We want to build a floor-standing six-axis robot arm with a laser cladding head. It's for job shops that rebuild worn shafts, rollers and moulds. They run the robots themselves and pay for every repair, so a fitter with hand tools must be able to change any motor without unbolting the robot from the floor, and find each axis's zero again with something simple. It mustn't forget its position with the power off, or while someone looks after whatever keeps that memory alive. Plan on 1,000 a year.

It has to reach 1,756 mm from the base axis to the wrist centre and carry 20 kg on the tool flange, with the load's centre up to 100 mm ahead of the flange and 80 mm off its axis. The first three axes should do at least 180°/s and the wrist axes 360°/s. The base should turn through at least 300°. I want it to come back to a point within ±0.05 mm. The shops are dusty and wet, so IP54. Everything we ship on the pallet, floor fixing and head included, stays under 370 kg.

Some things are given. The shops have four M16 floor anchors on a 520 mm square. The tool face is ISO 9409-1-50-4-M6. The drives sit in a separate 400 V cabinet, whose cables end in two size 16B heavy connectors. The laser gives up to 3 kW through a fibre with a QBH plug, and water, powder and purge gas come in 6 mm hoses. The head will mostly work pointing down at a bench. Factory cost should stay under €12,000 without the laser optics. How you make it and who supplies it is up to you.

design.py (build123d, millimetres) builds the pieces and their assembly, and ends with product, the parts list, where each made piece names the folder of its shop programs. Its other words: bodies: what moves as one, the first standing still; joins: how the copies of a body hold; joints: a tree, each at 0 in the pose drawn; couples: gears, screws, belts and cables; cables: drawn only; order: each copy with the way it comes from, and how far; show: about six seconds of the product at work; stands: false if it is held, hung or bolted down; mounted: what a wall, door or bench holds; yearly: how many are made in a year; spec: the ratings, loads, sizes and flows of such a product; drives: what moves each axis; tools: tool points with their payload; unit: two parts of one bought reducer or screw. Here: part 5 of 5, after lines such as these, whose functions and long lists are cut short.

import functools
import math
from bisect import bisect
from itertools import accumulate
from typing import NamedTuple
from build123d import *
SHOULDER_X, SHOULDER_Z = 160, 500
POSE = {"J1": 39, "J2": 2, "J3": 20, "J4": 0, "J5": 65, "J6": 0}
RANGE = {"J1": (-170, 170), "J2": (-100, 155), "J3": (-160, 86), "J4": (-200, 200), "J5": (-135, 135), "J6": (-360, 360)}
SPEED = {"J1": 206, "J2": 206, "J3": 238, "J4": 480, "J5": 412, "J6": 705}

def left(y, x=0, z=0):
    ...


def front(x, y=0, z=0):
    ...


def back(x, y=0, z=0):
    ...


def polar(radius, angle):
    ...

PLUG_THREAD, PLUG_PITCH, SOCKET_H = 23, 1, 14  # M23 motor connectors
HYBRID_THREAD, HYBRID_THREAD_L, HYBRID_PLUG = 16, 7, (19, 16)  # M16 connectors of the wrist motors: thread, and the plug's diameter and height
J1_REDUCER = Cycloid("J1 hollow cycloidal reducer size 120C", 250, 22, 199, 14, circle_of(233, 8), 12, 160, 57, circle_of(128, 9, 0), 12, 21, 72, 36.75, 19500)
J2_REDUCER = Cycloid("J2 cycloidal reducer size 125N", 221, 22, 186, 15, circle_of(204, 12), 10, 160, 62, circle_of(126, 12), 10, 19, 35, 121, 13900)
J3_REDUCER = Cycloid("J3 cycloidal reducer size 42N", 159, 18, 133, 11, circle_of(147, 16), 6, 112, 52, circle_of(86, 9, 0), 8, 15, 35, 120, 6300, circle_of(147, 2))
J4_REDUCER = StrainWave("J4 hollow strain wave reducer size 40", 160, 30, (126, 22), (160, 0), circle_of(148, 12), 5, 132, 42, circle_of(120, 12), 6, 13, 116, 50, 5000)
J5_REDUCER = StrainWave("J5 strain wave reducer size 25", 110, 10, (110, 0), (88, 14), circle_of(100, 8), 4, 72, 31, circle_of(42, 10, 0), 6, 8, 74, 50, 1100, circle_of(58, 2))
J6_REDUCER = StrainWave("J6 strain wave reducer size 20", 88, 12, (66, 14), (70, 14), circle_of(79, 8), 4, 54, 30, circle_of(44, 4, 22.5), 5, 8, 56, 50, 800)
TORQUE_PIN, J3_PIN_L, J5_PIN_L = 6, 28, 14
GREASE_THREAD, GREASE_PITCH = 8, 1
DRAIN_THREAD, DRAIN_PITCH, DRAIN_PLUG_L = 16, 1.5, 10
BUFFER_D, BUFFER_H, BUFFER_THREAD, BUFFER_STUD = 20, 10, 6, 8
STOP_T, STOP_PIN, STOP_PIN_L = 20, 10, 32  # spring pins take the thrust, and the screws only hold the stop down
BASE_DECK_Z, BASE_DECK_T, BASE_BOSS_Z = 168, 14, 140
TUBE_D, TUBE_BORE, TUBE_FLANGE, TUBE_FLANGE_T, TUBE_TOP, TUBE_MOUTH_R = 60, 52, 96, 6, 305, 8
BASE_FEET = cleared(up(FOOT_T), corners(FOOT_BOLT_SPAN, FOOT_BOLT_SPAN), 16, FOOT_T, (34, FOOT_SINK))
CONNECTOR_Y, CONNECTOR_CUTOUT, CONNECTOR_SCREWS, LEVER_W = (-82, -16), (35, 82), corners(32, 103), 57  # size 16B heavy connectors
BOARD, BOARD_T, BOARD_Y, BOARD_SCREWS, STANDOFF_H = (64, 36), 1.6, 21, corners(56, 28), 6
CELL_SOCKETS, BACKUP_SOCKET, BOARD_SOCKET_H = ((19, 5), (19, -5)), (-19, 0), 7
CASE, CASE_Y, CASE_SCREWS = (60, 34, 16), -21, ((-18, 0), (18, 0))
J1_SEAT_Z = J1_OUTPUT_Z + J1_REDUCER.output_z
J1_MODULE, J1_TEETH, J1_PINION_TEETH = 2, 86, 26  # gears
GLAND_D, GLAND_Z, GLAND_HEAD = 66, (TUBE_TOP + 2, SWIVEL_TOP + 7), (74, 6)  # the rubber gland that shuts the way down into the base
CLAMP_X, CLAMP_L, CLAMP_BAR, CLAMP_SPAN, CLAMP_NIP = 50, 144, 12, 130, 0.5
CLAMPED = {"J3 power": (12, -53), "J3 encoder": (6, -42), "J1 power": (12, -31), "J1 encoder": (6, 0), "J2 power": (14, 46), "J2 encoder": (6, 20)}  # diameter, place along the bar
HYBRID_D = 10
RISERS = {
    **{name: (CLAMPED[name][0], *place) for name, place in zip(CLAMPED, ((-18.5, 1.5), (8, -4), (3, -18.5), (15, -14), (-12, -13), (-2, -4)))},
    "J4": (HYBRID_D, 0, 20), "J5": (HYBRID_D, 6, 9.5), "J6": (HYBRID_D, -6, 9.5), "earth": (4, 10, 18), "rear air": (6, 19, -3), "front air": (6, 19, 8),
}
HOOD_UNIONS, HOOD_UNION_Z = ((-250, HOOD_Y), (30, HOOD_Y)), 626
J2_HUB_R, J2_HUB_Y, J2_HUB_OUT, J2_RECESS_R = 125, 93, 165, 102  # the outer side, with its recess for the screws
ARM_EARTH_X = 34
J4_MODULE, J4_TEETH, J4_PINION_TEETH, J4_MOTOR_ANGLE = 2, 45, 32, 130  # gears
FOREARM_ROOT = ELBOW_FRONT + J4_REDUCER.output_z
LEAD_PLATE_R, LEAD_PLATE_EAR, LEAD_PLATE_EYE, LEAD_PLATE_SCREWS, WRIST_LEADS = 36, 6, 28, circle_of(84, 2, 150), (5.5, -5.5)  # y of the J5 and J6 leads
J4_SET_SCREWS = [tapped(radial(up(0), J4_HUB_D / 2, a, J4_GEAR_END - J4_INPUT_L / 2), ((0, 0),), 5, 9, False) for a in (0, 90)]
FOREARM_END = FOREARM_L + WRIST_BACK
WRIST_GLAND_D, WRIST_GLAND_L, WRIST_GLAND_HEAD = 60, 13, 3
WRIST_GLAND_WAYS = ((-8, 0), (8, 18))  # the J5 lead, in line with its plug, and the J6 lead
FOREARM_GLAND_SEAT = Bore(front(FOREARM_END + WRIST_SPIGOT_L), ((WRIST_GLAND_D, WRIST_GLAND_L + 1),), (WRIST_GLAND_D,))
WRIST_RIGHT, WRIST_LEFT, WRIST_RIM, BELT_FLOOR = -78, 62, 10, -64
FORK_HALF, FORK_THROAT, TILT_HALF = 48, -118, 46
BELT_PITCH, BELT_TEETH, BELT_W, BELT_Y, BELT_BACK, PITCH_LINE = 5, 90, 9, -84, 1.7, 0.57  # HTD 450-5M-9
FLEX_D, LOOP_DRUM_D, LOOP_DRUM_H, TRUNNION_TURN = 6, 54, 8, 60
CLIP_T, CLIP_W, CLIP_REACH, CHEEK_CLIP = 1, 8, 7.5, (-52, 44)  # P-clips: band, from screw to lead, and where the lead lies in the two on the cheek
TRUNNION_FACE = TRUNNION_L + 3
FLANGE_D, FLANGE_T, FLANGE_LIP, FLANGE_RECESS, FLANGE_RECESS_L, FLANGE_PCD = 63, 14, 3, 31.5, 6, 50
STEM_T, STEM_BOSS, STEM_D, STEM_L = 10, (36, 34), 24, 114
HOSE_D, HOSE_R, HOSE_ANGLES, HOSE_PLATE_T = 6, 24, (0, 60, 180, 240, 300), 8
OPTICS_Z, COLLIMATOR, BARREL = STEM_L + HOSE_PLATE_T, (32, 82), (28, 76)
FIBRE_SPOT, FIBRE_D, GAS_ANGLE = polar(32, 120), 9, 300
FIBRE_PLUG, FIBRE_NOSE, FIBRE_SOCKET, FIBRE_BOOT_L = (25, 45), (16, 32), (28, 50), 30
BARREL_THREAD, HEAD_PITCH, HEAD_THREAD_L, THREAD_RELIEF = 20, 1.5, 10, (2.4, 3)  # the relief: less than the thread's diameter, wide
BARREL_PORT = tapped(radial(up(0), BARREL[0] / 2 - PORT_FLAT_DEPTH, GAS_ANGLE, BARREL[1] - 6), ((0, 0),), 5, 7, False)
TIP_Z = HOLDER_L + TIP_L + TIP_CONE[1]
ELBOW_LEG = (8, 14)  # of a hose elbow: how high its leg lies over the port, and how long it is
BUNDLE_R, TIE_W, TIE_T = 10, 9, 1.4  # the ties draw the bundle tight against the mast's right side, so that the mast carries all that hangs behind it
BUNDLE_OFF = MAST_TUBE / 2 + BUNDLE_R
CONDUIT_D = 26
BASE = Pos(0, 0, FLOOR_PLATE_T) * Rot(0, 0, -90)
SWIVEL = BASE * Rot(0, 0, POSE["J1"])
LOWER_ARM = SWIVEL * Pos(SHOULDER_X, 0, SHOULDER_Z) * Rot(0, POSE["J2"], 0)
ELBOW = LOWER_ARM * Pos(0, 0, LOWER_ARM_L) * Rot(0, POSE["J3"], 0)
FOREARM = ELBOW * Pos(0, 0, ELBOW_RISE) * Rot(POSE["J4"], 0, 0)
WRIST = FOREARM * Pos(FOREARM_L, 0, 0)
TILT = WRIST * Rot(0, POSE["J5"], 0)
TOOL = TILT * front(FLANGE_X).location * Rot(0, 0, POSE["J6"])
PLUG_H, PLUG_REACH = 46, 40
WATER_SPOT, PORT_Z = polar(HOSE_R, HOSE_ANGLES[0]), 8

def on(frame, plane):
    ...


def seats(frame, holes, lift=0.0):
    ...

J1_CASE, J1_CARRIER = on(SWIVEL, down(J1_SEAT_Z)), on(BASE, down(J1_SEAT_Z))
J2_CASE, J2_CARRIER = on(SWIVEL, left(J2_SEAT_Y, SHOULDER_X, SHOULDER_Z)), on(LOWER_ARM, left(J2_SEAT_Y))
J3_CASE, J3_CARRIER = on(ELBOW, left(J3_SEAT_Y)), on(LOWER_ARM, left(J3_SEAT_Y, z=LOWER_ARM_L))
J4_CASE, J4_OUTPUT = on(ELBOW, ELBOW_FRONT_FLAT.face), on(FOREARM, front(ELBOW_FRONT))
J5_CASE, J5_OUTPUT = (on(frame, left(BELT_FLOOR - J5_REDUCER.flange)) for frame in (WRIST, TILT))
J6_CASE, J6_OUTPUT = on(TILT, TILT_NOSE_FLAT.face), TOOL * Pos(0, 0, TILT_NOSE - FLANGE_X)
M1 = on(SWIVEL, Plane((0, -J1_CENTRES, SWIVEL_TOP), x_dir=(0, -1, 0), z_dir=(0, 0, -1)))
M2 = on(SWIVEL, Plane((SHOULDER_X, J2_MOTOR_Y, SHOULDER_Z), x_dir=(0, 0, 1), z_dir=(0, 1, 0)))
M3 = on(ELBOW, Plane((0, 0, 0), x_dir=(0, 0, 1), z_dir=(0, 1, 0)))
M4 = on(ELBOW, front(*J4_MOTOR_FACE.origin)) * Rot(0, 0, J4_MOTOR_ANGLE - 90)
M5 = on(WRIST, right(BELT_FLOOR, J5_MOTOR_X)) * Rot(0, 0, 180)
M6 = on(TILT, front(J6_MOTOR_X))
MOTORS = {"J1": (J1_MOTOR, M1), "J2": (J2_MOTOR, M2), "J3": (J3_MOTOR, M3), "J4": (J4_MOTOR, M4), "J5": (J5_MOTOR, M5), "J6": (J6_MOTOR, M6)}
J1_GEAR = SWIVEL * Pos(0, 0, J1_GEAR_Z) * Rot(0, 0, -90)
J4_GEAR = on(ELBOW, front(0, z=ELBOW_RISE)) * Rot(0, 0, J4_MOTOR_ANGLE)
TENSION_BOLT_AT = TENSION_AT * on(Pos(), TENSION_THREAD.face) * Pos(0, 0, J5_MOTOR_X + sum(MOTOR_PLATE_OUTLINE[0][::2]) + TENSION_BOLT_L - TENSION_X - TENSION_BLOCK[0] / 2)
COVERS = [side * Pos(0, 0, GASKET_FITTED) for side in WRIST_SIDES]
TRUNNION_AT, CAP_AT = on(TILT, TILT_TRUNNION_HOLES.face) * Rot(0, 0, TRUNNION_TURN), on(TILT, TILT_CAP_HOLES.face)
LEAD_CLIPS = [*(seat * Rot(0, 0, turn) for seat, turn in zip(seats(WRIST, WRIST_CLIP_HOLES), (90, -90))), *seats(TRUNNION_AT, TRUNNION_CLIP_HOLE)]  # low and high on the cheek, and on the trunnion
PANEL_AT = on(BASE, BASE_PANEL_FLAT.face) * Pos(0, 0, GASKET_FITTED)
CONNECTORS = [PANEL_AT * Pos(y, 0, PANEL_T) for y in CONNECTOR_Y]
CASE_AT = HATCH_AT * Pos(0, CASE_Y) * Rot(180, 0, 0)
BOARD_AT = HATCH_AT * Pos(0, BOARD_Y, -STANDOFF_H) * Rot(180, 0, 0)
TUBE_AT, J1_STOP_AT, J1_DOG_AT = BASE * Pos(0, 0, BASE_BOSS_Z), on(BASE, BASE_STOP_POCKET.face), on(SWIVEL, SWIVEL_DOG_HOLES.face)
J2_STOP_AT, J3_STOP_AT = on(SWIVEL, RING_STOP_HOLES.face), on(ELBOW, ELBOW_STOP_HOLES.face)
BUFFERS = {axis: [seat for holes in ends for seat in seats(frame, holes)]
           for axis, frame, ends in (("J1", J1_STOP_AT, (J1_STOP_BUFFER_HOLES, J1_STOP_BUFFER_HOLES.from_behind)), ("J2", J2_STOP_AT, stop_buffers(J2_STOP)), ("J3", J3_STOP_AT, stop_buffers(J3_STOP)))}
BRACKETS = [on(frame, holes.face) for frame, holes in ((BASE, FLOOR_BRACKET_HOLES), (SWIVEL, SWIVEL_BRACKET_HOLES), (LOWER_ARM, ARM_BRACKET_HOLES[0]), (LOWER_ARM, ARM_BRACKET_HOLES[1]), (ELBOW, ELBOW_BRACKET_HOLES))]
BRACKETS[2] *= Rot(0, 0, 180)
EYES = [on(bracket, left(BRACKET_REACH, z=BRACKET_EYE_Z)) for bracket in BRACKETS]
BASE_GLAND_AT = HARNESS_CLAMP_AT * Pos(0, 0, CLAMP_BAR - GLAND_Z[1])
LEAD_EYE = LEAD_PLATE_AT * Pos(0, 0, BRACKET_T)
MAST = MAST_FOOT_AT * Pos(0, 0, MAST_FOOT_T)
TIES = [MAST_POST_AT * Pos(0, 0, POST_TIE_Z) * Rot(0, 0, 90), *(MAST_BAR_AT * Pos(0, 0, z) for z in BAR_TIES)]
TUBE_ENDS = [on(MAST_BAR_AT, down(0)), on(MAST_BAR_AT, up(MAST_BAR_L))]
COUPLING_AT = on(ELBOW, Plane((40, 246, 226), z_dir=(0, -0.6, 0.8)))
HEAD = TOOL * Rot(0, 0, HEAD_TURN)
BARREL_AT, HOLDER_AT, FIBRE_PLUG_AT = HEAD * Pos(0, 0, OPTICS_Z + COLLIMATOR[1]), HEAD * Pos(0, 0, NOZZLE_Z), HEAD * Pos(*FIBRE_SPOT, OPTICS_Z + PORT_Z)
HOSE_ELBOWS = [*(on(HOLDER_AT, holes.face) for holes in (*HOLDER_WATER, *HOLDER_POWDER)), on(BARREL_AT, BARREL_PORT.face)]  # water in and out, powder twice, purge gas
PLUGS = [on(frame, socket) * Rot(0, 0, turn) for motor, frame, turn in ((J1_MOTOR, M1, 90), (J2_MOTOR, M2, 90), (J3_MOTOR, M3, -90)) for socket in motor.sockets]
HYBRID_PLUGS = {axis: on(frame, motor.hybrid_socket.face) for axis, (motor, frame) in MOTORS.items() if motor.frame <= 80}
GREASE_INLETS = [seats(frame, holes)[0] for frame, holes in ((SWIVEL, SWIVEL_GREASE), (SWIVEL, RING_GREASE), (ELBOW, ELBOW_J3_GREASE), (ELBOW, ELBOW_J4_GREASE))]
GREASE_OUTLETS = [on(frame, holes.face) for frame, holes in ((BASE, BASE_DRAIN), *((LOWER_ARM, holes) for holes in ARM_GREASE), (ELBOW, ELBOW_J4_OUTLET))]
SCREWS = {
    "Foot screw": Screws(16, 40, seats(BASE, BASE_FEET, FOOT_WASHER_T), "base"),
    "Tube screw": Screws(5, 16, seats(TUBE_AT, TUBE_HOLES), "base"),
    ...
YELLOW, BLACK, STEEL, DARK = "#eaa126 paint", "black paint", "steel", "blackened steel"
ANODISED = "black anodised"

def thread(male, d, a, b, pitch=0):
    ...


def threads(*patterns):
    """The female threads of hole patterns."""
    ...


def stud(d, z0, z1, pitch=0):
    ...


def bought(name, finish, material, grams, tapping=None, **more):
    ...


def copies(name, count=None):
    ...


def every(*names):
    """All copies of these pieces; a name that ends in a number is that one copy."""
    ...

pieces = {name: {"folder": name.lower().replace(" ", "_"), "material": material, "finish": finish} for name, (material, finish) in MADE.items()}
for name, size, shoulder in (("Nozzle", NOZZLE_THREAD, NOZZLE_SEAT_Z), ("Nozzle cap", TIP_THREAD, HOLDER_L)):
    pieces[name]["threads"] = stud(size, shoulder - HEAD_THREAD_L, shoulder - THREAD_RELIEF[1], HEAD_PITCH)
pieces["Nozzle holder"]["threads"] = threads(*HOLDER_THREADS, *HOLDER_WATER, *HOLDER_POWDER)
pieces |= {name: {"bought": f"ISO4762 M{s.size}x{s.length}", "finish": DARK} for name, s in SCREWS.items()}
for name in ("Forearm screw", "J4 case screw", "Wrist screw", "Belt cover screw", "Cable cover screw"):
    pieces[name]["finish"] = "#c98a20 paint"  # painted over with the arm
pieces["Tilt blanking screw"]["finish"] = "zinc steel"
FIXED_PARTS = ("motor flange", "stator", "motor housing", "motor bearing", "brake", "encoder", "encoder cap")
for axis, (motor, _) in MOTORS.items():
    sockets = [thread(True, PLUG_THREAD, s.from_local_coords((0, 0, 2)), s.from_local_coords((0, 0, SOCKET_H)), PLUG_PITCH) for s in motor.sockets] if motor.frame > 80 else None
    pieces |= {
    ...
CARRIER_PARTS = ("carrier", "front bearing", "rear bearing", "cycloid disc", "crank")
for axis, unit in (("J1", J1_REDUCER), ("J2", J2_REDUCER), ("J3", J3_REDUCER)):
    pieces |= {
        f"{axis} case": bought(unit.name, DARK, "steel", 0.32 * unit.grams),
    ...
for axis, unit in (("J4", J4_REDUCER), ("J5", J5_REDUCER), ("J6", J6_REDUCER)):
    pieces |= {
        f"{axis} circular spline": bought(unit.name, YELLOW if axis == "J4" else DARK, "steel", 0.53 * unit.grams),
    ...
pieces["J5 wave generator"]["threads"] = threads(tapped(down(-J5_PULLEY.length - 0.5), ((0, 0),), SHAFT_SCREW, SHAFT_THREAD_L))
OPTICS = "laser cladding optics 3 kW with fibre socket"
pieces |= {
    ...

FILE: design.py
    "J4 lip seal": bought("shaft seal 40 x 62 x 7 NBR", "black rubber", "rubber NBR", 22),
    "Air union": bought("push-in bulkhead union M10x1 for 6 mm hose", "nickel", "brass", 20, stud(10, 0, -16, 1)),
    "Grease nipple": bought("grease nipple DIN 71412 A M8x1", "zinc steel", "steel", 4, stud(GREASE_THREAD, 0, -6, GREASE_PITCH)),
    "Grease plug": bought("sealing plug DIN 906 M8x1", "zinc steel", "steel", 2, stud(GREASE_THREAD, 0, -8, GREASE_PITCH)),
    "Drain plug": bought("sealing plug DIN 906 M16x1.5", "zinc steel", "steel", 12, stud(DRAIN_THREAD, 0, -DRAIN_PLUG_L, DRAIN_PITCH)),
    # The three encoder plugs have the same shell, with a signal insert
    "Motor plug": bought("angled M23 motor plug, keyed, 630 V 30 A", BLACK, "zinc", 130, [thread(False, PLUG_THREAD, (0, 0, 3), (0, 0, SOCKET_H), PLUG_PITCH)]),
    "Hybrid plug": bought("straight M16 hybrid motor plug, keyed, 630 V 10 A", "nickel", "brass", 30, stud(HYBRID_THREAD, 0, -HYBRID_THREAD_L, PLUG_PITCH)),
    "Belt": bought(f"toothed belt HTD {BELT_TEETH * BELT_PITCH}-5M-{BELT_W}", "black rubber", "rubber", 16),
    "Collimator": bought(OPTICS, "brass", "brass", 480, stud(12, -HOSE_PLATE_T, -HOSE_PLATE_T - 16)),
    "Lens barrel": bought(OPTICS, ANODISED, "aluminium", 120, stud(BARREL_THREAD, BARREL[1], BARREL[1] + HEAD_THREAD_L, HEAD_PITCH) + threads(BARREL_PORT)),
    "Lens": bought(OPTICS, "clear", "glass", 3),
    "Hose elbow": bought("swivel push-in elbow M5 with captive sealing ring, for 6 mm hose", "nickel", "brass", 8, stud(5, 0, -4)),
    "Tube plug": bought("ribbed end plug for square tube 16 x 16", "black plastic", "LDPE", 2),
    "Fibre plug": bought("QBH end of the process fibre, with bend-limiting boot", ANODISED, "aluminium", 90),
    "Head band": bought("worm-drive hose clip DIN 3017, 50 to 70, band 7.5", "stainless steel", "stainless steel", 14, flexible=True),
    "Hose tie": bought("cable tie 9 x 200", "black plastic", "PA6", 2, flexible=True),
}

motor_of = lambda axis: [f"{axis} {part}" for part in FIXED_PARTS + ("motor seal",) * MOTORS[axis][0].sealed]
carrier_of = lambda axis: [f"{axis} {part}" for part in CARRIER_PARTS]
case_of = lambda axis: [f"{axis} case", f"{axis} oil seal", f"{axis} case O-ring"]
wave_of = lambda axis: [f"{axis} circular spline", f"{axis} crossed rollers"]
numbered = lambda name, *numbers: [f"{name}-{k}" for k in numbers]

bodies = {
    "base": ["Floor plate", "Base"],
    "swivel": ["Swivel", "Harness hood", "Air union", *case_of("J1"), *case_of("J2"), *motor_of("J1"), *motor_of("J2"), "J1 lip seal", "J1 gland-1", "J1 dog", "J2 stop", "Thin bearing outer ring-1", "Harness bracket-2", "Grommet-1", "Lead clamp",
               *numbered("Buffer", 5, 6, 7, 8), *numbered("Stop pin", 1, 2), *numbered("Motor plug", 1, 2, 3, 4), *numbered("Motor O-ring", 1, 2), *numbered("Grease nipple", 1, 2)],
    "lower arm": ["Lower arm", *carrier_of("J2"), *carrier_of("J3"), *numbered("Output O-ring", 1, 2), *numbered("Harness bracket", 3, 4), *numbered("Grommet", 2, 3), *numbered("Grease plug", 1, 2), "Earth terminal-2"],
    "elbow": ["Elbow housing", *case_of("J3"), *motor_of("J3"), *motor_of("J4"), *wave_of("J4"), "J3 stop", "J4 case O-ring", "J4 motor O-ring", "J4 bearing outer ring", "J3 motor O-ring", "Harness bracket-5", "Grommet-4",
              "J3 case pin", "J4 lip seal", "Lead plate", "Twin grommet", "Mast foot", "Mast post", "Mast bar", "Mast brace", "Tube plug", "Hose tie", "Hybrid plug-1", "Grease plug-3",
              *numbered("Buffer", 9, 10), *numbered("Stop pin", 3, 4), *numbered("Motor plug", 5, 6), *numbered("Grease nipple", 3, 4)],
    "forearm": ["Forearm", "J4 flexspline", "Cable sleeve", "Wrist body", *motor_of("J5"), *wave_of("J5"), "Motor plate", "Plate washer", "Tension block", "Tension bolt", "Tension nut", "Belt", "Thin bearing outer ring-2",
                "Sleeve O-ring", "Wrist pin", "Wrist gland", "Hybrid plug-2", *numbered("Lead clip", 1, 2), *numbered("Wrist gasket", 1, 2), *numbered("Wrist cover", 1, 2)],
    "tilt": ["Tilt housing", "J5 flexspline", "J5 output pin", "Trunnion", "Lead clip-3", "Thin bearing inner ring-2", "Motor cap", "Hybrid plug-3", *motor_of("J6"), *wave_of("J6"), "J6 case O-ring", "J6 motor O-ring"],
    "tool": ["Tool flange", "J6 flexspline", "Head pin", "Head stem", "Hose plate", "Head band", "Fibre plug", "Collimator", "Lens barrel", "Lens", "Nozzle holder", "Nozzle", "Upper nozzle O-ring", "Lower nozzle O-ring", "Nozzle cap", "Hose elbow"],
    "J1 gear": ["J1 gear", "J1 centre gear", "Thin bearing inner ring-1"],
    "J1 rotor": ["J1 rotor", "J1 pinion", "Pinion washer-1"],
    "J2 rotor": ["J2 rotor", "J2 input gear"],
    "J3 rotor": ["J3 rotor", "J3 input gear"],
    "J4 gear": ["J4 gear", "J4 wave generator", "J4 set screw", "J4 bearing inner ring"],
    "J4 rotor": ["J4 rotor", "J4 pinion", "Pinion washer-2"],
    "J5 pulley": ["J5 pulley", "J5 wave generator", "J5 pulley washer", "Pulley screw-2"],
    "J5 rotor": ["J5 rotor", "Motor pulley", "Motor pulley washer", "Pulley screw-1"],
    "J6 rotor": ["J6 rotor", "J6 wave generator"],
}
bodies = {body: every(*names, *(name for name, s in SCREWS.items() if s.body == body)) for body, names in bodies.items()}

X, Y, Z = (1, 0, 0), (0, 1, 0), (0, 0, 1)


def spot(frame, point=(0, 0, 0)):
    return [round(v, 4) for v in (frame * Pos(*point)).position]


def way(frame, direction=Z, sign=1):
    return [round(sign * v, 7) for v in ((frame * Pos(*direction)).position - frame.position).normalized()]


def hinge(name, parent, child, frame, axis=Z):
    limits = {"range": [v - POSE[name] for v in RANGE[name]]} if name in RANGE else {}
    return {"name": name, "type": "hinge", "on": parent, "moves": child, "at": spot(frame), "axis": way(frame, axis), **limits}


def put(frame, sign, travel, *names):
    """These pieces come along the frame's z (sign 1: from its + side)."""
    return {"put": [copy for name in names for copy in ([name] if name[0] == "@" else every(name))], "from": way(frame, Z, sign), "travel": travel}


def fasten(name):
    return put(SCREWS[name].seats[0], 1, SCREWS[name].length + 2, name)


def from_aside(name, places, lift, middle):
    """One step for each copy: it is brought in sideways, over its hole, and goes down into it."""
    outward = lambda place: Vector((place.inverse() * middle).position.X, (place.inverse() * middle).position.Y) * -1
    return [{"put": [f"{name}-{k + 1}"], "path": [way(place, Z, lift), way(place, tuple(outward(place)), 100)]} for k, place in enumerate(places)]


def fasten_aside(name, middle):
    return from_aside(name, SCREWS[name].seats, SCREWS[name].length + 2, middle)


def group(name, first, *steps):
    return {"group": name, "steps": [{"put": every(*first)}, *steps]}


def motor_group(axis, *steps):
    return group(f"{axis} motor", [*motor_of(axis), f"{axis} rotor"], *steps)


def cycloid_group(axis, case, output_ring, *steps):
    return group(f"{axis} reducer", [f"{axis} case", f"{axis} oil seal", *carrier_of(axis)], put(case, -1, 30, f"{axis} case O-ring"), put(case, 1, 5, output_ring), *steps)


def wave_unit(axis):
    return [*wave_of(axis), f"{axis} flexspline", f"{axis} wave generator"]


GROMMETS = ["Bundle grommet-1", *copies("Grommet", len(EYES) - 1)]


def bracket_steps(k, screw):
    return [group(f"bracket {k}", [f"Harness bracket-{k}"], put(EYES[k - 1], 1, 10, GROMMETS[k - 1])), put(BRACKETS[k - 1], 1, 10, f"@bracket {k}"), fasten(screw)]


def stop_steps(axis, frame, first, *pins):
    buffers = [put(place, 1, BUFFER_STUD + 2, f"Buffer-{k}") for k, place in enumerate(BUFFERS[axis], first)]
    pinning = [put(frame, 1, STOP_PIN_L + 2, *numbered("Stop pin", *pins))] if pins else []
    return [group(f"{axis} stop", [f"{axis} stop"], *buffers), put(frame, 1, 20, f"@{axis} stop"), fasten(f"{axis} stop screw"), *pinning]


def nipple_step(k):
    return put(GREASE_INLETS[k - 1], 1, 10, f"Grease nipple-{k}")


def outlet_step(k):
    return put(GREASE_OUTLETS[k - 1], 1, 12, f"Grease plug-{k - 1}" if k > 1 else "Drain plug")


def hybrid_step(k, travel):
    return put(HYBRID_PLUGS[f"J{k}"], 1, travel, f"Hybrid plug-{k - 3}")


def plug_steps(first):
    return [put(PLUGS[k], 1, 16, f"Motor plug-{k + 1}") for k in (first, first + 1)]


order = [
    group("J1 input", ["J1 centre gear"], put(J1_GEAR, 1, 10, "J1 gear"), fasten("J1 gear screw"), put(J1_GEAR, 1, 15, "Thin bearing inner ring-1", "Thin bearing outer ring-1")),
    cycloid_group("J1", J1_CASE, "J1 output O-ring", put(J1_GEAR, 1, 25, "@J1 input")),

    group("turntable", ["Swivel"], put(SWIVEL, -1, 100, "J1 lip seal"), put(SWIVEL, -1, 110, "@J1 reducer"), fasten("J1 case screw"),
          put(J1_DOG_AT, 1, 10, "J1 dog"), fasten("J1 dog screw")),
    group("pedestal", ["Base"], put(BASE, 1, 60, "@turntable"), fasten("J1 output screw"),
          put(BASE, -1, 150, "Tube O-ring"), put(BASE, -1, 330, "Cable tube"), fasten("Tube screw"), put(BASE, -1, 20, "Earth terminal-1"), fasten("Earth screw"),
          *(put(BASE, -1, 160, name) for name in ("Harness clamp-1", "J1 gland-2", "Harness clamp-2")), fasten("Harness clamp screw")),
    {"put": every("Floor plate")},
    put(BASE, 1, 25, "Foot pin"), put(BASE, 1, 30, "Foot O-ring"), put(BASE, 1, 40, "@pedestal"), *from_aside("Foot washer", seats(BASE, BASE_FEET), 10, BASE), *fasten_aside("Foot screw", BASE),
    *stop_steps("J1", J1_STOP_AT, 1), put(SWIVEL, 1, 15, "J1 gland-1"), put(M2, -1, 20, "Lead clamp-1"), put(M2, -1, 20, "Lead clamp-2"), fasten("Lead clamp screw"),
    motor_group("J1", put(M1, 1, 60, "Motor O-ring-1"), put(M1, 1, 55, "J1 pinion"), put(M1, 1, 5, "Pinion washer-1"), fasten("J1 pinion screw")),
    put(M1, -1, 80, "@J1 motor"), fasten("J1 motor screw"), *plug_steps(0), nipple_step(1), outlet_step(1),
    *stop_steps("J2", J2_STOP_AT, 5, 1, 2), *bracket_steps(2, "Deck bracket screw"),
    cycloid_group("J2", J2_CASE, "Output O-ring-1"), put(J2_CASE, 1, 45, "@J2 reducer"), fasten("J2 case screw"),
    put(J2_CASE, 1, 70, "Lower arm"), fasten("J2 output screw"), put(J2_CASE, 1, 10, "Earth terminal-2"), fasten("Arm earth screw"), nipple_step(2), outlet_step(2),
    motor_group("J2", put(M2, 1, 60, "Motor O-ring-2"), put(M2, 1, 55, "J2 input gear"), fasten("J2 gear screw")),
    put(M2, -1, 95, "@J2 motor"), fasten("J2 motor screw"), *plug_steps(2),
    group("J4 reducer", wave_unit("J4"), put(J4_CASE, -1, 50, "J4 case O-ring"), put(J4_GEAR, -1, 25, "J4 gear"), *(put(on(J4_GEAR, holes.face), 1, 10, f"J4 set screw-{k + 1}") for k, holes in enumerate(J4_SET_SCREWS))),
    motor_group("J4", put(M4, 1, 45, "J4 motor O-ring"), put(M4, 1, 40, "J4 pinion"), put(M4, 1, 5, "Pinion washer-2"), fasten("J4 pinion screw")),
    cycloid_group("J3", J3_CASE, "Output O-ring-2"),
    group("elbow unit", ["Elbow housing"], put(J4_CASE, 1, 105, "J4 bearing inner ring", "J4 bearing outer ring"), put(J4_CASE, 1, 115, "@J4 reducer"), fasten("J4 case screw"),
          nipple_step(4), outlet_step(4), put(M4, -1, 55, "@J4 motor"), fasten("J4 motor screw"), hybrid_step(4, 10),
          put(J3_CASE, 1, 45, "@J3 reducer"), fasten("J3 case screw"), put(J3_CASE, 1, J3_PIN_L + 2, "J3 case pin"), *stop_steps("J3", J3_STOP_AT, 9, 3, 4), nipple_step(3)),
    put(J3_CASE, -1, 60, "@elbow unit"), fasten("J3 output screw"), outlet_step(3),
    motor_group("J3", put(M3, 1, 60, "J3 motor O-ring"), put(M3, 1, 55, "J3 input gear"), fasten("J3 gear screw")),
    put(M3, -1, 80, "@J3 motor"), fasten("J3 motor screw"), *plug_steps(4),
    put(J4_CASE, 1, 165, "Cable sleeve"), put(J4_CASE, 1, 10, "Sleeve O-ring"), put(J4_CASE, 1, 20, "Forearm"), *fasten_aside("Forearm screw", FOREARM), put(J4_CASE, -1, 15, "J4 lip seal"),
    group("lead entry", ["Lead plate"], put(LEAD_EYE, 1, 10, "Twin grommet")), put(LEAD_EYE, 1, 10, "@lead entry"), fasten("Lead plate screw"),
    motor_group("J5", put(M5, 1, 35, "Motor plate"), fasten("J5 motor screw"), put(M5, 1, 30, "Motor pulley")),
    group("tensioner", ["Tension bolt"], put(TENSION_BOLT_AT, -1, 30, "Tension nut"), put(TENSION_BOLT_AT, -1, 30, "Tension block")),
    group("J5 reducer", wave_unit("J5"), put(J5_CASE, 1, J5_PIN_L, "J5 output pin")),
    motor_group("J6", put(M6, 1, 35, "J6 motor O-ring")),
    group("J6 reducer", [*wave_of("J6"), "J6 flexspline"], put(J6_CASE, -1, 20, "J6 case O-ring")),
    group("wrist unit", ["Wrist body"], put(on(WRIST, front(0)), 1, 140, "Tilt housing"), put(J5_CASE, -1, 45, "@J5 reducer"), fasten("J5 case screw"), fasten("J5 output screw"),
          put(TRUNNION_AT, 1, 15, "Thin bearing inner ring-2", "Thin bearing outer ring-2"), put(TRUNNION_AT, 1, 30, "Trunnion"), fasten("Trunnion screw"),
          put(M6, -1, 115, "@J6 motor"), fasten("J6 motor screw"), hybrid_step(6, 45), put(CAP_AT, 1, 35, "Motor cap"), fasten("Motor cap screw"),
          put(J6_CASE, 1, 25, "J6 wave generator"), fasten("J6 hub screw"), put(J6_CASE, 1, 30, "@J6 reducer"), fasten("J6 case screw"), put(TOOL, 1, 10, "Tool flange"), fasten("Flange screw"),
          put(M5, 1, 145, "@J5 motor"), put(M5, 1, 5, "Plate washer"), fasten("Motor plate screw"), put(M5, 1, 20, "@tensioner"), fasten("Tension block screw"),
          put(M5, 1, 25, "J5 pulley"), put(M5, 1, 15, "Belt"), put(M5, 1, 5, "Motor pulley washer", "J5 pulley washer"), put(M5, 1, 14, "Pulley screw-1", "Pulley screw-2"),
          hybrid_step(5, 45), put(J4_CASE, -1, 15, "Wrist gland"), put(J4_CASE, -1, 10, "Wrist pin"), fasten("Wrist blanking screw"), fasten("Tilt blanking screw")),
    put(J4_CASE, 1, 20, "@wrist unit"), *fasten_aside("Wrist screw", FOREARM),
    put(TRUNNION_AT, 1, 15, "Lead clip"), fasten("Cheek clip screw"), fasten("Trunnion clip screw"),
    put(COVERS[0], 1, 30, "Wrist gasket-1"), put(COVERS[0], 1, 30, "Wrist cover-1"), fasten("Belt cover screw"),
    put(COVERS[1], 1, 30, "Wrist gasket-2"), put(COVERS[1], 1, 30, "Wrist cover-2"), fasten("Cable cover screw"),
    *bracket_steps(3, "Shoulder bracket screw"), *bracket_steps(4, "Arm bracket screw"),
    group("hood", ["Harness hood"], put(SWIVEL, 1, 20, "Air union")), put(on(SWIVEL, back(0)), 1, 200, "@hood"), fasten("Hood screw"),
    group("panel", ["Connector plate"], put(PANEL_AT, 1, 25, "Heavy connector"), fasten("Connector screw")),
    put(PANEL_AT, 1, 10, "Plate gasket"), put(PANEL_AT, 1, 25, "@panel"), fasten("Connector plate screw"),
    group("battery", ["Battery cover"], put(PANEL_AT, 1, 10, "Standoff"), put(BOARD_AT, 1, 10, "Battery board"), fasten("Board screw"), put(CASE_AT, 1, 10, "Battery case"), fasten("Battery case screw"), put(CASE_AT, 1, 15, "Cell")),
    put(PANEL_AT, 1, 10, "Cover gasket"), put(PANEL_AT, 1, 30, "@battery"), fasten("Battery cover screw"), *bracket_steps(1, "Floor bracket screw"),
    group("mast", ["Mast foot"], put(MAST, 1, 20, "Mast post"), put(MAST, 1, 20, "Mast bar"), put(on(MAST, left(0)), 1, 30, "Mast brace")),
    put(MAST, 1, 20, "@mast"), fasten("Mast screw"), *(put(end, 1, 15, f"Tube plug-{k + 1}") for k, end in enumerate(TUBE_ENDS)), {"put": every("Hose tie"), "in_place": "tied"},
    *bracket_steps(5, "Elbow bracket screw"),
    put(TOOL, 1, 10, "Head pin"), put(TOOL, 1, 15, "Head stem"), fasten("Head screw"),
    put(TOOL, 1, 10, "Hose plate"), put(TOOL, 1, 30, "Collimator", "Lens barrel", "Lens"),
    group("nozzle", ["Nozzle"], put(TOOL, -1, 30, "Lower nozzle O-ring"), put(TOOL, -1, 20, "Upper nozzle O-ring")),
    put(TOOL, 1, 15, "Nozzle holder"), put(TOOL, 1, 55, "@nozzle"), put(TOOL, 1, 35, "Nozzle cap"), *(put(elbow, 1, 8, f"Hose elbow-{k + 1}") for k, elbow in enumerate(HOSE_ELBOWS)),
    {"put": every("Fibre plug"), "path": [way(HEAD, Z, -FIBRE_NOSE[1] - 1), way(HEAD, (*FIBRE_SPOT, 0), 60)]}, {"put": every("Head band"), "in_place": "opened"},
]

FRAMES = {"base": BASE, "swivel": SWIVEL, "lower arm": LOWER_ARM, "elbow": ELBOW, "forearm": FOREARM, "tilt": TILT, "tool": TOOL}


def via(body, *points, frame=None):
    """Points of a cable's way: (x, y, z), or (x, y, z, direction) where it must lie along a bore."""
    frame = frame or FRAMES[body]
    return [[body, spot(frame, p[:3]), way(frame, p[3]) if p[3:] else None] for p in points]


def cable(d, finish, *stretches):
    through = [point for stretch in stretches for point in stretch]
    for before, point, after in zip([through[0], *through], through, [*through[1:], through[-1]]):
        if point[2] is None:
            here = Vector(point[1])
            legs = [leg.normalized() for leg in (here - Vector(before[1]), Vector(after[1]) - here) if leg.length > 0]
            point[2] = [round(v, 4) for v in sum(legs, Vector()).normalized()]
    return {"d": d, "finish": finish, "through": through}


def beside(middle, side, a, b):
    """The way of one line of a bundle that doesn't twist. At the start it lies a toward `side` from the bundle's middle."""
    side, line = Vector(side), []
    for body, point, direction in middle:
        along = Vector(direction)
        before = Vector(line[-1][2]) if line else along
        side -= (before + along) * (side.dot(along) / (1 + before.dot(along)))
        line.append([body, [round(v, 4) for v in Vector(point) + side * a + along.cross(side) * b], direction])
    return line


def faired(*stretches, steps=16):
    """One smooth curve through points on one body. The first and the last of them give a direction."""
    carriers, points, directions = zip(*(point for stretch in stretches for point in stretch))
    curve = Spline(*map(Vector, points), tangents=(Vector(directions[0]), Vector(directions[-1])), tangent_scalars=(1, 1))
    return via(carriers[0], *((*(curve @ (k / steps)), tuple(curve % (k / steps))) for k in range(steps + 1)), frame=Pos())


# The middle of the harness, from its clamp round the inside of the base to the J1 tube. The twist of J1 spreads over the 0.95 m between the two glands: 180 degrees a metre.
BASE_LOOP = via("base", (0, 0, GLAND_Z[0], Z), frame=BASE_GLAND_AT) + faired(
    via("base", (0, 0, GLAND_Z[1] + GLAND_HEAD[1], Z), frame=BASE_GLAND_AT),
    via("base", (-7, -82, 89), (36, -101, 72), (137, -54, 48), (37, 143, 32), (-17, 126, 30), (-45, 71, 38), (-21, 9, 80), (0, 0, BASE_BOSS_Z - TUBE_FLANGE_T + TUBE_MOUTH_R, Z)))


def up_the_tube(name, connector, pin):
    """From a pin of a base connector through the harness clamp, round the loop, up the J1 tube and through the swivel's gland."""
    _, x, y = RISERS[name]
    start = via("base", (*pin, -16, (0, 0, -1)), frame=CONNECTORS[connector])
    return start + beside(BASE_LOOP, way(BASE_GLAND_AT, X), x, y) + via("swivel", (x, y, TUBE_TOP - 10, Z), (x, y, GLAND_Z[1] + GLAND_HEAD[1], Z))


def into_plug(k, body):
    return via(body, (PLUG_REACH, 0, PLUG_H, (-1, 0, 0)), frame=PLUGS[k])


def motor_lead(name, finish, pin, lane, *onward):
    """Up the J1 tube, round a service loop in the hood, and through the clamp."""
    d, place = CLAMPED[name]
    z = SHOULDER_Z + place
    loop = via("swivel", (-50, lane, 400), (-195, lane, 458, (-3, 0, 1)), (-258, lane, 526, Z), (-196, lane, 588, X), (-60, (lane - CLAMP_BAR) / 2, z + 20))
    return cable(d, finish, up_the_tube(name, *pin), loop, via("swivel", *((CLAMP_X + s * CLAMP_BAR / 2, -CLAMP_BAR, z, X) for s in (-1, 1))), *onward)


CONDUIT_LAY = {"J4": (0, -6), "J5": (5.2, 3), "J6": (-5.2, 3), "earth": (0, 9.5)}  # where each line lies in the conduit
HYBRID_PINS = {"J4": (8, -18), "J5": (8, 26), "J6": (8, 2)}  # where they start on the power connector


def at_conduit(name, body, eye, z, sign):
    return via(body, (*CONDUIT_LAY[name], z, (0, 0, sign)), frame=EYES[eye])


def up_to_conduit(name, finish, pin, *over_the_deck):
    return cable(RISERS[name][0], finish, up_the_tube(name, 0, pin), via("swivel", *over_the_deck), at_conduit(name, "swivel", 1, -20, 1))


def encoder_tail(name):
    """The shielded pairs of a hybrid lead leave its jacket behind the power connector, and loop over to the signal connector."""
    (x, y), apart = HYBRID_PINS[name], CONNECTOR_Y[1] - CONNECTOR_Y[0]
    return cable(5, "black rubber", via("base", (x + 7, y, -16, (0, 0, -1)), (apart / 2 + 3, y, -44, X), (apart - x, y, -16, Z), frame=CONNECTORS[0]))


def into_forearm(k):
    return via("elbow", (WRIST_LEADS[k], 0, 4, (0, 0, -1)), (WRIST_LEADS[k], 0, -6, (0, 0, -1)), frame=LEAD_EYE) + via("forearm", (FOREARM_ROOT + 20, WRIST_LEADS[k], 0, X))


def through_wrist_gland(k):
    return via("forearm", *((*WRIST_GLAND_WAYS[k], z, Z) for z in (-WRIST_GLAND_L, WRIST_GLAND_HEAD)), frame=on(FOREARM, FOREARM_GLAND_SEAT.face))


def into_motor(body, axis):
    return via(body, (0, 0, HYBRID_PLUG[1], (0, 0, -1)), frame=HYBRID_PLUGS[axis])


def through_clip(k):
    return via("tilt" if k == 2 else "forearm", *((CLIP_REACH, y, FLEX_D / 2 + CLIP_T, Y) for y in (0, CLIP_W / 2)), frame=LEAD_CLIPS[k])


def curl(body, radius, first, last, y, x=0, z=0):
    """An arc under the wrist's left cover, between two angles."""
    return via(body, *((*polar(radius, a), 0, (*polar(1, a + 90), 0)) for a in range(first, last + 1, 30)), frame=on(WRIST, left(y, x, z)))


# From the high clip the J6 lead runs round the trunnion to the low clip, and then through its loop onto the drum.
# Over J5's range it lies on 15 to 285 degrees of the drum, and the loop rolls 71 along the cheek.
ON_CHEEK, ON_DRUM = (face + FLEX_D / 2 + CLIP_T for face in (WRIST_LEFT, TILT_HALF + TRUNNION_FACE))
WOUND_R = (LOOP_DRUM_D + FLEX_D) / 2
LOOP_R, LOOP_X = (WOUND_R + CHEEK_CLIP[1]) / 2, CHEEK_CLIP[0] - CLIP_W - WOUND_R * math.radians(RANGE["J5"][1] - POSE["J5"]) / 2
J5_LOOP = [*through_clip(1), *curl("forearm", CHEEK_CLIP[1] + 3, -90, 90, ON_CHEEK), *through_clip(0),
           *curl("forearm", LOOP_R, 120, 270, ON_DRUM - 1, LOOP_X, WOUND_R - LOOP_R), *curl("tilt", WOUND_R + CLIP_T / 2, -90, 60, ON_DRUM), through_clip(2)[0],
           *faired(through_clip(2)[1:], via("tilt", (31.5, 19, 25.5), (24, 33, 30.5), (8, 38, 34), (-7.5, 29.5, 35), (-12.5, 14.5, 31), (-8, 3, 21.5), frame=TRUNNION_AT), into_motor("tilt", "J6"))]


def through_hose_plate(notch):
    return via("tool", *((*polar(HOSE_R, HOSE_ANGLES[notch]), z, Z) for z in (STEM_L - 4, OPTICS_Z + PORT_Z)), frame=HEAD)


def into_elbow(k):
    return via("tool", (-ELBOW_LEG[1], 0, ELBOW_LEG[0], X), frame=HOSE_ELBOWS[k])


def elbow_mouth(k):
    return spot(HOSE_ELBOWS[k], (2 - ELBOW_LEG[1], 0, ELBOW_LEG[0]))


# The middle of the process bundle. Its bight on the floor pays out as J1 to J3 turn, and the span from the mast to the head as the wrist does. The fibre bends at R100 or more.
IN_TIES = [via("elbow", (-BUNDLE_OFF, 0, 0, Z), frame=tie) for tie in TIES]
BUNDLE = cable(2 * BUNDLE_R, "black rubber", via("base", (0, 0, -30, Z), (0, 0, 8, Z), frame=EYES[0]),
               via("base", (-250, 540, -10, (-0.5, 1, 0)), (-540, 720, -10), (-830, 540, -10), (-790, 230, -10, (1, -1.2, 0)), (-520, 160, 140), (-370, 200, 480), (-290, 150, 860)),
               via("elbow", (-189, 44, 17), (-128, 53, 235)), IN_TIES[0], via("elbow", (-20, 32, 641), (25, 32, 691)), *IN_TIES[1:], via("elbow", (360, 22, 625), (467, 11, 483)),
               via("forearm", (586, -19, 189), (665, -32, 123)), via("tilt", (-57, -11, 52), (5, -10, 71.5), (68.5, -18, 57.5, (21, -5, -11))))["through"]


def process_line(d, angle, *head):
    """One line of the process bundle, which lies at that angle about the bundle's middle."""
    return cable(d, "black rubber", beside(BUNDLE, way(EYES[0], X), *polar(BUNDLE_R - d / 2, angle)), *head)


def hose(angle, notch, elbow, at_flange, at_stem):
    """It winds round flange and stem, which it passes at those angles, and ends in that hose elbow, or without one in the collimator."""
    round_the_stem = via("tool", (*polar(46, at_flange), 20), (*polar(28, at_stem), 65), frame=HEAD)
    return process_line(HOSE_D, angle, round_the_stem, through_hose_plate(notch), [] if elbow is None else into_elbow(elbow))


ELBOW_PLUGS = [via("elbow", (-40, y, z, (-3, 1, 0)), (-82, y + 14, z, (-3, 1, 0))) for y, z in ((4, 274), (24, 262))]

# Supply and signals, all from the cabinet through the two base connectors; the cabinet holds the mains breaker and the fuses:
#   Motor power, from six 400 V drives on the power connector, each lead with an earth core that also earths the motor's link:
#     J1 3 kW, 9 A (27 A peak): 4 x 1.5 mm2 in a 12 mm lead; J2 4 kW, 12 A (36 A peak): 4 x 2.5 mm2 in a 14 mm lead;
#     J3 1.5 kW, 4.5 A (14 A peak): 4 x 1.5 mm2, in the hanging 12 mm lead;
#     J4 750 W, 2.4 A, J5 400 W, 1.3 A, and J6 200 W, 0.8 A: 4 x 0.5 mm2, in three 10 mm hybrid leads that are wrapped in the grey conduit;
#     from its plug at the elbow on, J6 (2.4 A peak) has 4 x 0.25 mm2 in a 6 mm lead. From the elbow on, the J5 and J6 leads are torsion cable for 360 degrees a metre either way.
#   Brakes, 24 V 3.4 A in all from the cabinet's supply, one relay output for each drive: a pair in each motor's power lead.
#   Encoders, 5 V 0.15 A each with an RS-485 pair, from each drive's encoder input on the signal connector:
#     shielded 6 mm leads to J1, J2 and J3; shielded pairs in the hybrid leads to J4, J5 and J6, with 5 mm tails to the signal connector.
#   Encoder backup, 3.6 V under 1 mA: two cells, through the diodes and the fuse of the battery board, to the signal connector and so into every encoder lead.
#   Protective earth: from the power connector to its own screw in the base, and through the conduit to its own screw in the lower arm.
#   The stop buttons on pendant and cabinet open the two safe-torque-off channels of all drives and drop the brake relays; the arm has no fan.
cables = [
    motor_lead("J1 power", "#d2691e plastic", (0, (-8, 32)), -20, via("swivel", (106, -42, 436, (0.4, -1, -0.8)), (100, -177, 447, (-0.2, -1, 0.3))), into_plug(0, "swivel")),
    motor_lead("J1 encoder", "black rubber", (1, (8, 34)), 20, via("swivel", (87, -48, 501, (0, -1, 0)), (87, -180, 508, (0, -1, 0))), into_plug(1, "swivel")),
    motor_lead("J2 power", "black rubber", (0, (-8, 16)), -6, via("swivel", (115, -40, 584, (0.3, -0.8, 1)), (79, -106, 632, (-0.9, -1, -0.1)), (68, -168, 619, (0.5, -1, -0.2))), into_plug(2, "swivel")),
    motor_lead("J2 encoder", "black rubber", (1, (-8, -8)), 30, via("swivel", (88, -48, 520, (0, -1, 0)), (88, -180, 528), (82, -250, 570)), into_plug(3, "swivel")),
    # The J3 leads hang in a bight under the J2 motor, which pays out as J2 and J3 turn.
    motor_lead("J3 power", "black rubber", (0, (-8, -32)), 9, via("swivel", (111, -16, 394, (0.1, -0.2, -1)), (92, -82, 334, (-0.2, -1, 0)), (73, -143, 403, Z), (78, -140, 590), (134, -124, 900)),
               via("elbow", (80, -148, -90), (100, -127, 54)), into_plug(4, "elbow")),
    motor_lead("J3 encoder", "black rubber", (1, (-8, 34)), 42, via("swivel", (122, -14, 396, (0.1, -0.2, -1)), (103, -88, 330, (-0.2, -1, 0)), (73, -155, 403, Z), (80, -151, 590), (134, -136, 900)),
               via("elbow", (80, -160, -90), (84, -162, 55)), into_plug(5, "elbow")),
    *(up_to_conduit(name, "black rubber", HYBRID_PINS[name], over) for name, over in (("J4", (14, 76, 376)), ("J5", (24, 62, 374)), ("J6", (2, 62, 372)))),
    up_to_conduit("earth", "#9acd32 plastic", (8, 14), (28, 66, 364)),
    *map(encoder_tail, HYBRID_PINS),
    cable(CONDUIT_D, "grey plastic", via("swivel", (0, 0, -20, Z), (0, 0, 6, Z), frame=EYES[1]), via("swivel", (46, 404, 263, (1, 0.8, -0.3))),
          via("lower arm", (92, 385, -199, (0.7, -1, 0.8)), (0, 201, 24, Z), (0, 201, 40, Z), (0, 198, 140), (0, 182, 420), (0, 172, 560, Z), (0, 184, 756, Z), (0, 184, 768, Z)),
          via("elbow", (-5, 238, 73, (0.2, 1, 0.7)), (26, 279, 146, (0.4, 0, 1))), via("elbow", (0, 0, -20, Z), (0, 0, 20, Z), frame=COUPLING_AT),
          via("elbow", (40, 155, 284, (0, -1, 0.1))), via("elbow", (0, 0, 6, (0, 0, -1)), (0, 0, -8, (0, 0, -1)), frame=EYES[4])),
    cable(HYBRID_D, "black rubber", at_conduit("J4", "elbow", 4, -8, -1), via("elbow", (4, 8, 299, (-1, -0.2, 0.4)), (-70, 19, 310, (-1, 0, -0.5))), into_motor("elbow", "J4")),
    cable(HYBRID_D, "black rubber", at_conduit("J5", "elbow", 4, -8, -1), via("elbow", (8, 8, 272, (-1, -0.3, 0))), ELBOW_PLUGS[0], via("elbow", (-138, 25, 212)), into_forearm(0),
          via("forearm", (320, 22, -18), (FOREARM_END - 60, -8, -4)), through_wrist_gland(0), into_motor("forearm", "J5")),
    cable(HYBRID_D, "black rubber", at_conduit("J6", "elbow", 4, -8, -1), via("elbow", (20, 26, 269, (-1, -0.8, -0.1))), ELBOW_PLUGS[1]),
    cable(FLEX_D, "black rubber", ELBOW_PLUGS[1][1:], via("elbow", (-145, 29, 193)), into_forearm(1), via("forearm", (320, -22, -18), (FOREARM_END - 60, 6, 22)), through_wrist_gland(1),
          via("forearm", (-190, 17, 28), (-160, 51, 42), (-127, ON_CHEEK, 41), frame=WRIST), J5_LOOP),
    cable(38, "black plastic", via("elbow", (0, 0, -20, Z), (0, 0, 20, Z), frame=COUPLING_AT)),
    *(cable(HYBRID_PLUG[0], "black plastic", plug) for plug in ELBOW_PLUGS),
    *(cable(6, "blue plastic", up_the_tube(name, 1, pin), via("swivel", *loop, (*union, HOOD_UNION_Z - 16, Z)))
      for name, pin, loop, union in (("rear air", (8, 22), ((-10, 40, 420), (-150, 58, 470), (-225, 46, 550)), HOOD_UNIONS[0]), ("front air", (8, -8), ((26, 18, 430), (10, 22, 540)), HOOD_UNIONS[1]))),
    cable(4, "#9acd32 plastic", via("base", (8, -32, -16, (0, 0, -1)), frame=CONNECTORS[0]), via("base", (-225, -48, 138), (-150, 6, 138), (-108, 12, 137), (-71.5, 0, BASE_BOSS_Z - 3, X))),
    cable(4, "#9acd32 plastic", via("lower arm", (9.5, 201, 30, Z), (13, 200, 54), (29, 189, 70), (ARM_EARTH_X + 8, 175, 46), (ARM_EARTH_X, J2_HUB_OUT + 3, 5.5, (0, 0, -1)))),
    *(cable(2, colour, via("base", (27, y + 2 * k, CASE[2], Z), (24, y - 20, CASE[2] + 16 + 2 * k), frame=CASE_AT), via("base", (x, y + 2.5 * k - 1.25, BOARD_T + BOARD_SOCKET_H, (0, 0, -1)), frame=BOARD_AT))
      for x, y in CELL_SOCKETS for k, colour in enumerate(("black plastic", "red plastic"))),
    cable(4, "grey plastic", via("base", (*BACKUP_SOCKET, BOARD_T + BOARD_SOCKET_H, Z), (-34, 0, 36), frame=BOARD_AT), via("base", (10, 8, -16, Z), frame=CONNECTORS[1])),
    # Fibre, water out and back, two hoses of powder in argon, and the purge gas. They come from laser, chiller and feeder by a wall boom, and end here on the floor plate
    process_line(FIBRE_D, 180, via("tool", (0, 0, -FIBRE_PLUG[1] - FIBRE_BOOT_L, Z), frame=FIBRE_PLUG_AT)),
    hose(-52, 0, None, 74, 14), hose(0, 1, 2, 88, 66), hose(52, 2, 1, 127, 166), hose(104, 3, 3, 147, 214), hose(-104, 4, 4, 59, -32),
    cable(HOSE_D, "black rubber", via("tool", (*WATER_SPOT, OPTICS_Z + COLLIMATOR[1] - PORT_Z, Z), frame=HEAD), into_elbow(0)),
]

product = {
    "name": "Six-axis welding robot, 20 kg, 1756 mm, with laser cladding head",
    "yearly": 1000,
    "pieces": pieces,
    "bodies": bodies,
    # Screws in turning parts, in the head and on soft gaskets are set in thread locker; all others are torqued, those in or on aluminium only as far as class 8.8.
    # Liquid gasket seals the motor cap, the lead plate, the forearm's and the wrist's flanges, the seats of the J5 reducer and the trunnion, and the threads that pass through a cover or a cheek or reach into grease.
    "joins": [
        # The dowels are m6, driven into H7 holes; those of the foot stand on the floor, those of wrist and head are shut in
        *([pin, "Floor plate-1", "press"] for pin in every("Foot pin")), ["Head pin-1", "Tool flange-1", "press"], ["Wrist pin-1", "Wrist body-1", "press"],
        *([f"Stop pin-{k}", link, "press"] for k, link in enumerate(["Swivel-1"] * 2 + ["Elbow housing-1"] * 2, 1)),
        *([pin, "Elbow housing-1", "press"] for pin in every("J3 case pin")), *([pin, "J5 flexspline-1", "press"] for pin in every("J5 output pin")),
        # clinched into the sheet
        *([standoff, "Battery cover-1", "press"] for standoff in every("Standoff")),
        *([cell, "Battery case-1", "snap"] for cell in every("Cell")),
        ["J1 lip seal-1", "Swivel-1", "press"], ["J4 lip seal-1", "Elbow housing-1", "press"], ["J1 gland-1", "Swivel-1", "press"], ["Wrist gland-1", "Forearm-1", "press"],
        *(["J1 gland-2", half, "clamp"] for half in every("Harness clamp")),
        ["Thin bearing inner ring-1", "J1 gear-1", "press"], ["J4 bearing outer ring-1", "Elbow housing-1", "press"], ["Thin bearing outer ring-2", "Wrist body-1", "press"],
        # The inner rings of J4 and J5 are light push fits on ground j6 journals, so that they find their own place
        ["J4 bearing inner ring-1", "J4 gear-1", "press"], ["Thin bearing inner ring-2", "Trunnion-1", "press"],
        # Retaining compound seals this seat, and carries the torque with the two set screws.
        ["J4 wave generator-1", "J4 gear-1", "glue"],
        *([name, f"Harness bracket-{k + 1}", "snap"] for k, name in enumerate(GROMMETS)), ["Twin grommet-1", "Lead plate-1", "snap"],
        ["Head band-1", "Hose plate-1", "clamp"], ["Head band-1", "Fibre plug-1", "clamp"],
        # The plugs hold by soft ribs, which aren't drawn
        *([plug, "Mast bar-1", "press"] for plug in every("Tube plug")),
        ["Hose tie-1", "Mast post-1", "tie"], ["Hose tie-2", "Mast bar-1", "tie"], ["Hose tie-3", "Mast bar-1", "tie"],
        # MAG fillet welds
        ["Mast post-1", "Mast foot-1", "weld"], ["Mast bar-1", "Mast post-1", "weld"], ["Mast brace-1", "Mast post-1", "weld"], ["Mast brace-1", "Mast bar-1", "weld"],
    ],
    # The ranges are the controller's. The buffers of J1, J2 and J3 stand 2.5 degrees beyond them.
    "joints": [
        hinge("J1", "base", "swivel", SWIVEL * Pos(0, 0, J1_SEAT_Z)), hinge("J2", "swivel", "lower arm", LOWER_ARM, Y), hinge("J3", "lower arm", "elbow", ELBOW, Y),
        hinge("J4", "elbow", "forearm", J4_CASE), hinge("J5", "forearm", "tilt", WRIST, Y), hinge("J6", "tilt", "tool", TOOL),
        hinge("J1 gear", "swivel", "J1 gear", J1_GEAR), hinge("J1 rotor", "swivel", "J1 rotor", M1 * Rot(180, 0, 0)),
        hinge("J2 rotor", "swivel", "J2 rotor", M2), hinge("J3 rotor", "elbow", "J3 rotor", M3),
        hinge("J4 gear", "elbow", "J4 gear", J4_GEAR), hinge("J4 rotor", "elbow", "J4 rotor", M4),
        hinge("J5 pulley", "forearm", "J5 pulley", J5_CASE), hinge("J5 rotor", "forearm", "J5 rotor", M5 * Rot(180, 0, 0)), hinge("J6 rotor", "tilt", "J6 rotor", M6),
    ],

    "couples": [
        {"follows": "J1 gear", "drive": "J1", "ratio": -J1_REDUCER.ratio, "between": ["J1 centre gear-1", "J1 carrier-1"], "unit": True},
        {"follows": "J1 rotor", "drive": "J1 gear", "ratio": -J1_TEETH / J1_PINION_TEETH, "between": ["J1 pinion-1", "J1 gear-1"]},
        {"follows": "J2 rotor", "drive": "J2", "ratio": J2_REDUCER.ratio, "between": ["J2 input gear-1", "J2 carrier-1"], "unit": True},
        {"follows": "J3 rotor", "drive": "J3", "ratio": -J3_REDUCER.ratio, "between": ["J3 input gear-1", "J3 carrier-1"], "unit": True},
        {"follows": "J4 gear", "drive": "J4", "ratio": -J4_REDUCER.ratio, "between": ["J4 wave generator-1", "J4 flexspline-1"], "unit": True},
        {"follows": "J4 rotor", "drive": "J4 gear", "ratio": -J4_TEETH / J4_PINION_TEETH, "between": ["J4 pinion-1", "J4 gear-1"]},
        {"follows": "J5 pulley", "drive": "J5", "ratio": -J5_REDUCER.ratio, "between": ["J5 wave generator-1", "J5 flexspline-1"], "unit": True},
        {"follows": "J5 rotor", "drive": "J5 pulley", "between": ["Motor pulley-1", "J5 pulley-1"], "belt": "Belt-1"},
        {"follows": "J6 rotor", "drive": "J6", "ratio": -J6_REDUCER.ratio, "between": ["J6 wave generator-1", "J6 flexspline-1"], "unit": True},
    ],
    # The motors give 9.55, 12.7, 4.8, 2.39, 1.27 and 0.64 N m at their rated 3000 rpm, and three times that at peak.
    # At full speed J1 to J3 turn at 4150 to 4760 rpm of their 5000, J4 to J6 at 5500 to 5900 of their 6000.
    # Each rating is the lower of the reducer's own and the motor's torque x ratio x efficiency (0.8 cycloidal, 0.7 strain wave).
    "drives": [
        {"joint": axis, "by": [f"{axis} stator-1", f"{axis} rotor-1"], "rated": rated, "peak": peak, "speed": SPEED[axis], "brake": True}
        for axis, rated, peak in (("J1", 925, 2780), ("J2", 1225, 3060), ("J3", 412, 1030), ("J4", 117, 350), ("J5", 51, 127), ("J6", 22, 67))
    ],
    "tools": [{"on": "Tool flange-1", "at": spot(TOOL), "payload_kg": 20}],
    "cables": cables,
    # Cables have no steps: the harness is drawn in before its clamp, its grommets and the covers close on it
    "order": order,
    "show": [
        {"move": {"J1": 5, "J2": 26, "J3": -8, "J5": -18}, "seconds": 1.1},
        {"move": {"J1": -39, "J2": 8, "J3": 15, "J4": 15, "J5": -23, "J6": -45}, "seconds": 1.2, "steady": True},
        {"move": {"J1": -83, "J2": 26, "J3": -8, "J4": -15, "J5": -18, "J6": 45}, "seconds": 1.2, "steady": True},
        {"move": {"J1": -130, "J2": -15, "J3": -25, "J4": 30, "J5": 15, "J6": 0}, "seconds": 1},
        {"move": {"J1": 45, "J2": -10, "J3": -15, "J4": -30, "J5": -30}, "seconds": 1.4},
        {"move": {axis: 0 for axis in POSE}, "seconds": 0.8},
    ],
    # It is anchored to the floor, and works behind the cell's fence.
    "stands": False,
    "mounted": ["Floor plate-1"],
    # 273 kg for the arm, plus 56 kg of floor plate and 3 kg of mast and head.
    "spec": {"grams": 332000, "volts": 400, "ip": 54, "mates": [["Tool flange-1", f"PCD {FLANGE_PCD}"]], "flows": [
        {"of": "water", "bar": 4, "in": elbow_mouth(0), "out": elbow_mouth(1), "bore": 2.5},
        {"of": "argon", "bar": 1, "in": elbow_mouth(4), "out": spot(HOLDER_AT, (0, 0, TIP_Z - 1)), "bore": 2.5},
    ]},
}
